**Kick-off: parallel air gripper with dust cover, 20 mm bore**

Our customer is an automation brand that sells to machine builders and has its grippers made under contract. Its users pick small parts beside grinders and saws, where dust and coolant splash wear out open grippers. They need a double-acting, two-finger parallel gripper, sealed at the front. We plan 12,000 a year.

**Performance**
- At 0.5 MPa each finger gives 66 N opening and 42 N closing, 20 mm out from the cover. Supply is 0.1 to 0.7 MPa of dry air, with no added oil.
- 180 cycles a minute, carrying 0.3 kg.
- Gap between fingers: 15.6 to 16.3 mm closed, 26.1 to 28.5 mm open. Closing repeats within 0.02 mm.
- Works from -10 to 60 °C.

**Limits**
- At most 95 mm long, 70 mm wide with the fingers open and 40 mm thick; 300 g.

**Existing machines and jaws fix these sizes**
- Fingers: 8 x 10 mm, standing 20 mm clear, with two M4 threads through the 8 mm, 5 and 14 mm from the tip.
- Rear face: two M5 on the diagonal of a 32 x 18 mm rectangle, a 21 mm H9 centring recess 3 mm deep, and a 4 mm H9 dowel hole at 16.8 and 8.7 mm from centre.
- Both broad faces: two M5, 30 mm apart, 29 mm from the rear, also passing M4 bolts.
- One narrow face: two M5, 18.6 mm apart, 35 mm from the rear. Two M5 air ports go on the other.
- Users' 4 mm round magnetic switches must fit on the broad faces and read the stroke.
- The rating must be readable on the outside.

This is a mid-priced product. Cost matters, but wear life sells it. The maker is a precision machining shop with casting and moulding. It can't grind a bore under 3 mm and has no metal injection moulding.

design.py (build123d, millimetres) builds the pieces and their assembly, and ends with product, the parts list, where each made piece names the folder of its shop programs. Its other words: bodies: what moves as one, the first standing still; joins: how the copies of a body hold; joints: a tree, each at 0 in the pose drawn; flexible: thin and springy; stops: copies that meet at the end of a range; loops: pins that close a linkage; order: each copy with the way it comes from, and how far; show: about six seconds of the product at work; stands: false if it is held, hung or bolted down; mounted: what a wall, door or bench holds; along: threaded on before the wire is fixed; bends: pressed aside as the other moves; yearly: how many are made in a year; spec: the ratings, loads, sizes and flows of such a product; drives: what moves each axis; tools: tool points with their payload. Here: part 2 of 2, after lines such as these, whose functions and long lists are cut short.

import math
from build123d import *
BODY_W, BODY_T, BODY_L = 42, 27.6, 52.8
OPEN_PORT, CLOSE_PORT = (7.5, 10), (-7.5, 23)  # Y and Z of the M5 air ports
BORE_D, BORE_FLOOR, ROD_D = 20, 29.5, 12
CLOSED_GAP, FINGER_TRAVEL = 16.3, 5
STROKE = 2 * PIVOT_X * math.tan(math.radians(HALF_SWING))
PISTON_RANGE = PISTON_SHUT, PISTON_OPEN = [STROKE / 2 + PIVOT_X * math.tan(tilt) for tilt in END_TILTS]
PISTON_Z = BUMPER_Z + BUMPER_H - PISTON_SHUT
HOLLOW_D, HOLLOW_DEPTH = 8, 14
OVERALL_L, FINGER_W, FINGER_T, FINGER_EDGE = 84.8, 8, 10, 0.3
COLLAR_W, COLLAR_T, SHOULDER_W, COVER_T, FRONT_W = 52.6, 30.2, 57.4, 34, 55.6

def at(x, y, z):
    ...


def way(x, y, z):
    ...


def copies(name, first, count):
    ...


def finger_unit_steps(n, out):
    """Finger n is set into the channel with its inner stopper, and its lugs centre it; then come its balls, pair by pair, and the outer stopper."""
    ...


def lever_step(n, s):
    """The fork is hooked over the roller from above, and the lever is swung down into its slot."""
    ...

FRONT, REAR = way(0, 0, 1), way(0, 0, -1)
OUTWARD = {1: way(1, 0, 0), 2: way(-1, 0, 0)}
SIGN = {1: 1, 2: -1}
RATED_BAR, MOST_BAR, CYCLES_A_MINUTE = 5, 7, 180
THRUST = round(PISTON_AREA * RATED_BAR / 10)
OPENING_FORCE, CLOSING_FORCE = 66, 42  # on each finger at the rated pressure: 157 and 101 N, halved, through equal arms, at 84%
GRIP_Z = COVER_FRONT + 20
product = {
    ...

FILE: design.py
    "order": [
        {"put": ["Body-1"]},
        {"put": ["Rod seal-1"], "from": REAR, "travel": 40},
        {"group": "piston", "steps": [
            {"put": ["Piston-1"]},
            {"put": ["Magnet-1"], "from": FRONT, "travel": 35},
            {"put": ["Rod bumper-1"], "from": FRONT, "travel": 30},
            {"put": ["Piston seal-1"], "from": REAR, "travel": 10},
            {"put": ["Needle roller-1"], "from": way(0, 1, 0), "travel": 15}]},
        {"put": ["@piston"], "from": REAR, "travel": 50},
        *[step for n, s in SIGN.items() for step in (
            lever_step(n, s),
            {"put": [f"Lever shaft-{n}"], "from": way(0, -1, 0), "travel": 30},
            {"put": [f"Set screw-{n}"], "from": FRONT, "travel": 12})],
        {"put": copies("Parallel pin", 1, 2), "from": FRONT, "travel": 10},
        {"group": "finger unit", "steps": [{"put": ["Guide-1"]}, *[step for n in SIGN for step in finger_unit_steps(n, OUTWARD[n])]]},
        {"put": ["@finger unit"], "from": FRONT, "travel": 15},
        {"put": copies("Guide bolt", 1, 4), "from": FRONT, "travel": 40},
        {"group": "cap", "steps": [
            {"put": ["Cap-1"]},
            {"put": ["Bumper-1"], "from": FRONT, "travel": 10},
            {"put": ["Cap gasket-1"], "from": REAR, "travel": 10}]},
        {"put": ["@cap"], "from": REAR, "travel": 15},
        {"put": ["Retaining ring-1"], "from": REAR, "travel": 10},
        {"put": ["Dust cover-1"], "from": FRONT, "travel": 45},
    ],
    "show": [{"move": {"piston": value}, "seconds": seconds} for seconds in (1.5, 0.8, 0.5) for value in (PISTON_OPEN, 0)],
    "stands": False,
    "mounted": ["Body-1"],
    "spec": {
        "grams": 250,
        "size": [OVERALL_L, COVER_T, SHOULDER_W],
        "mates": [["Body-1", "M5"], *[[f"Finger-{n}", "M4"] for n in SIGN]],
        "work": [{"drive": "piston", "by": "fluid", "out": f"finger {n}", "travel": FINGER_TRAVEL, "newtons": OPENING_FORCE, "rated": THRUST} for n in SIGN],
        "loads": [{"in": "Body-1", "bar": MOST_BAR},
                  *[{"on": f"Finger-{n}", "newtons": round(force * MOST_BAR / RATED_BAR), "way": way(s * sense, 0, 0), "at": at(s * x, 0, GRIP_Z)}
                    for n, s in SIGN.items() for force, sense, x in ((CLOSING_FORCE, 1, CLOSED_GAP / 2), (OPENING_FORCE, -1, CLOSED_GAP / 2 + FINGER_W))]],
        "flows": [{"of": "air", "bar": MOST_BAR, "in": at(1 - BODY_W / 2, *OPEN_PORT), "out": at(0, 0, PISTON_Z + HOLLOW_DEPTH / 2)},
                  {"of": "air", "bar": MOST_BAR, "in": at(1 - BODY_W / 2, *CLOSE_PORT), "out": at((BORE_D + ROD_D) / 4, 0, BORE_FLOOR - STROKE / 2)}],
    },
}
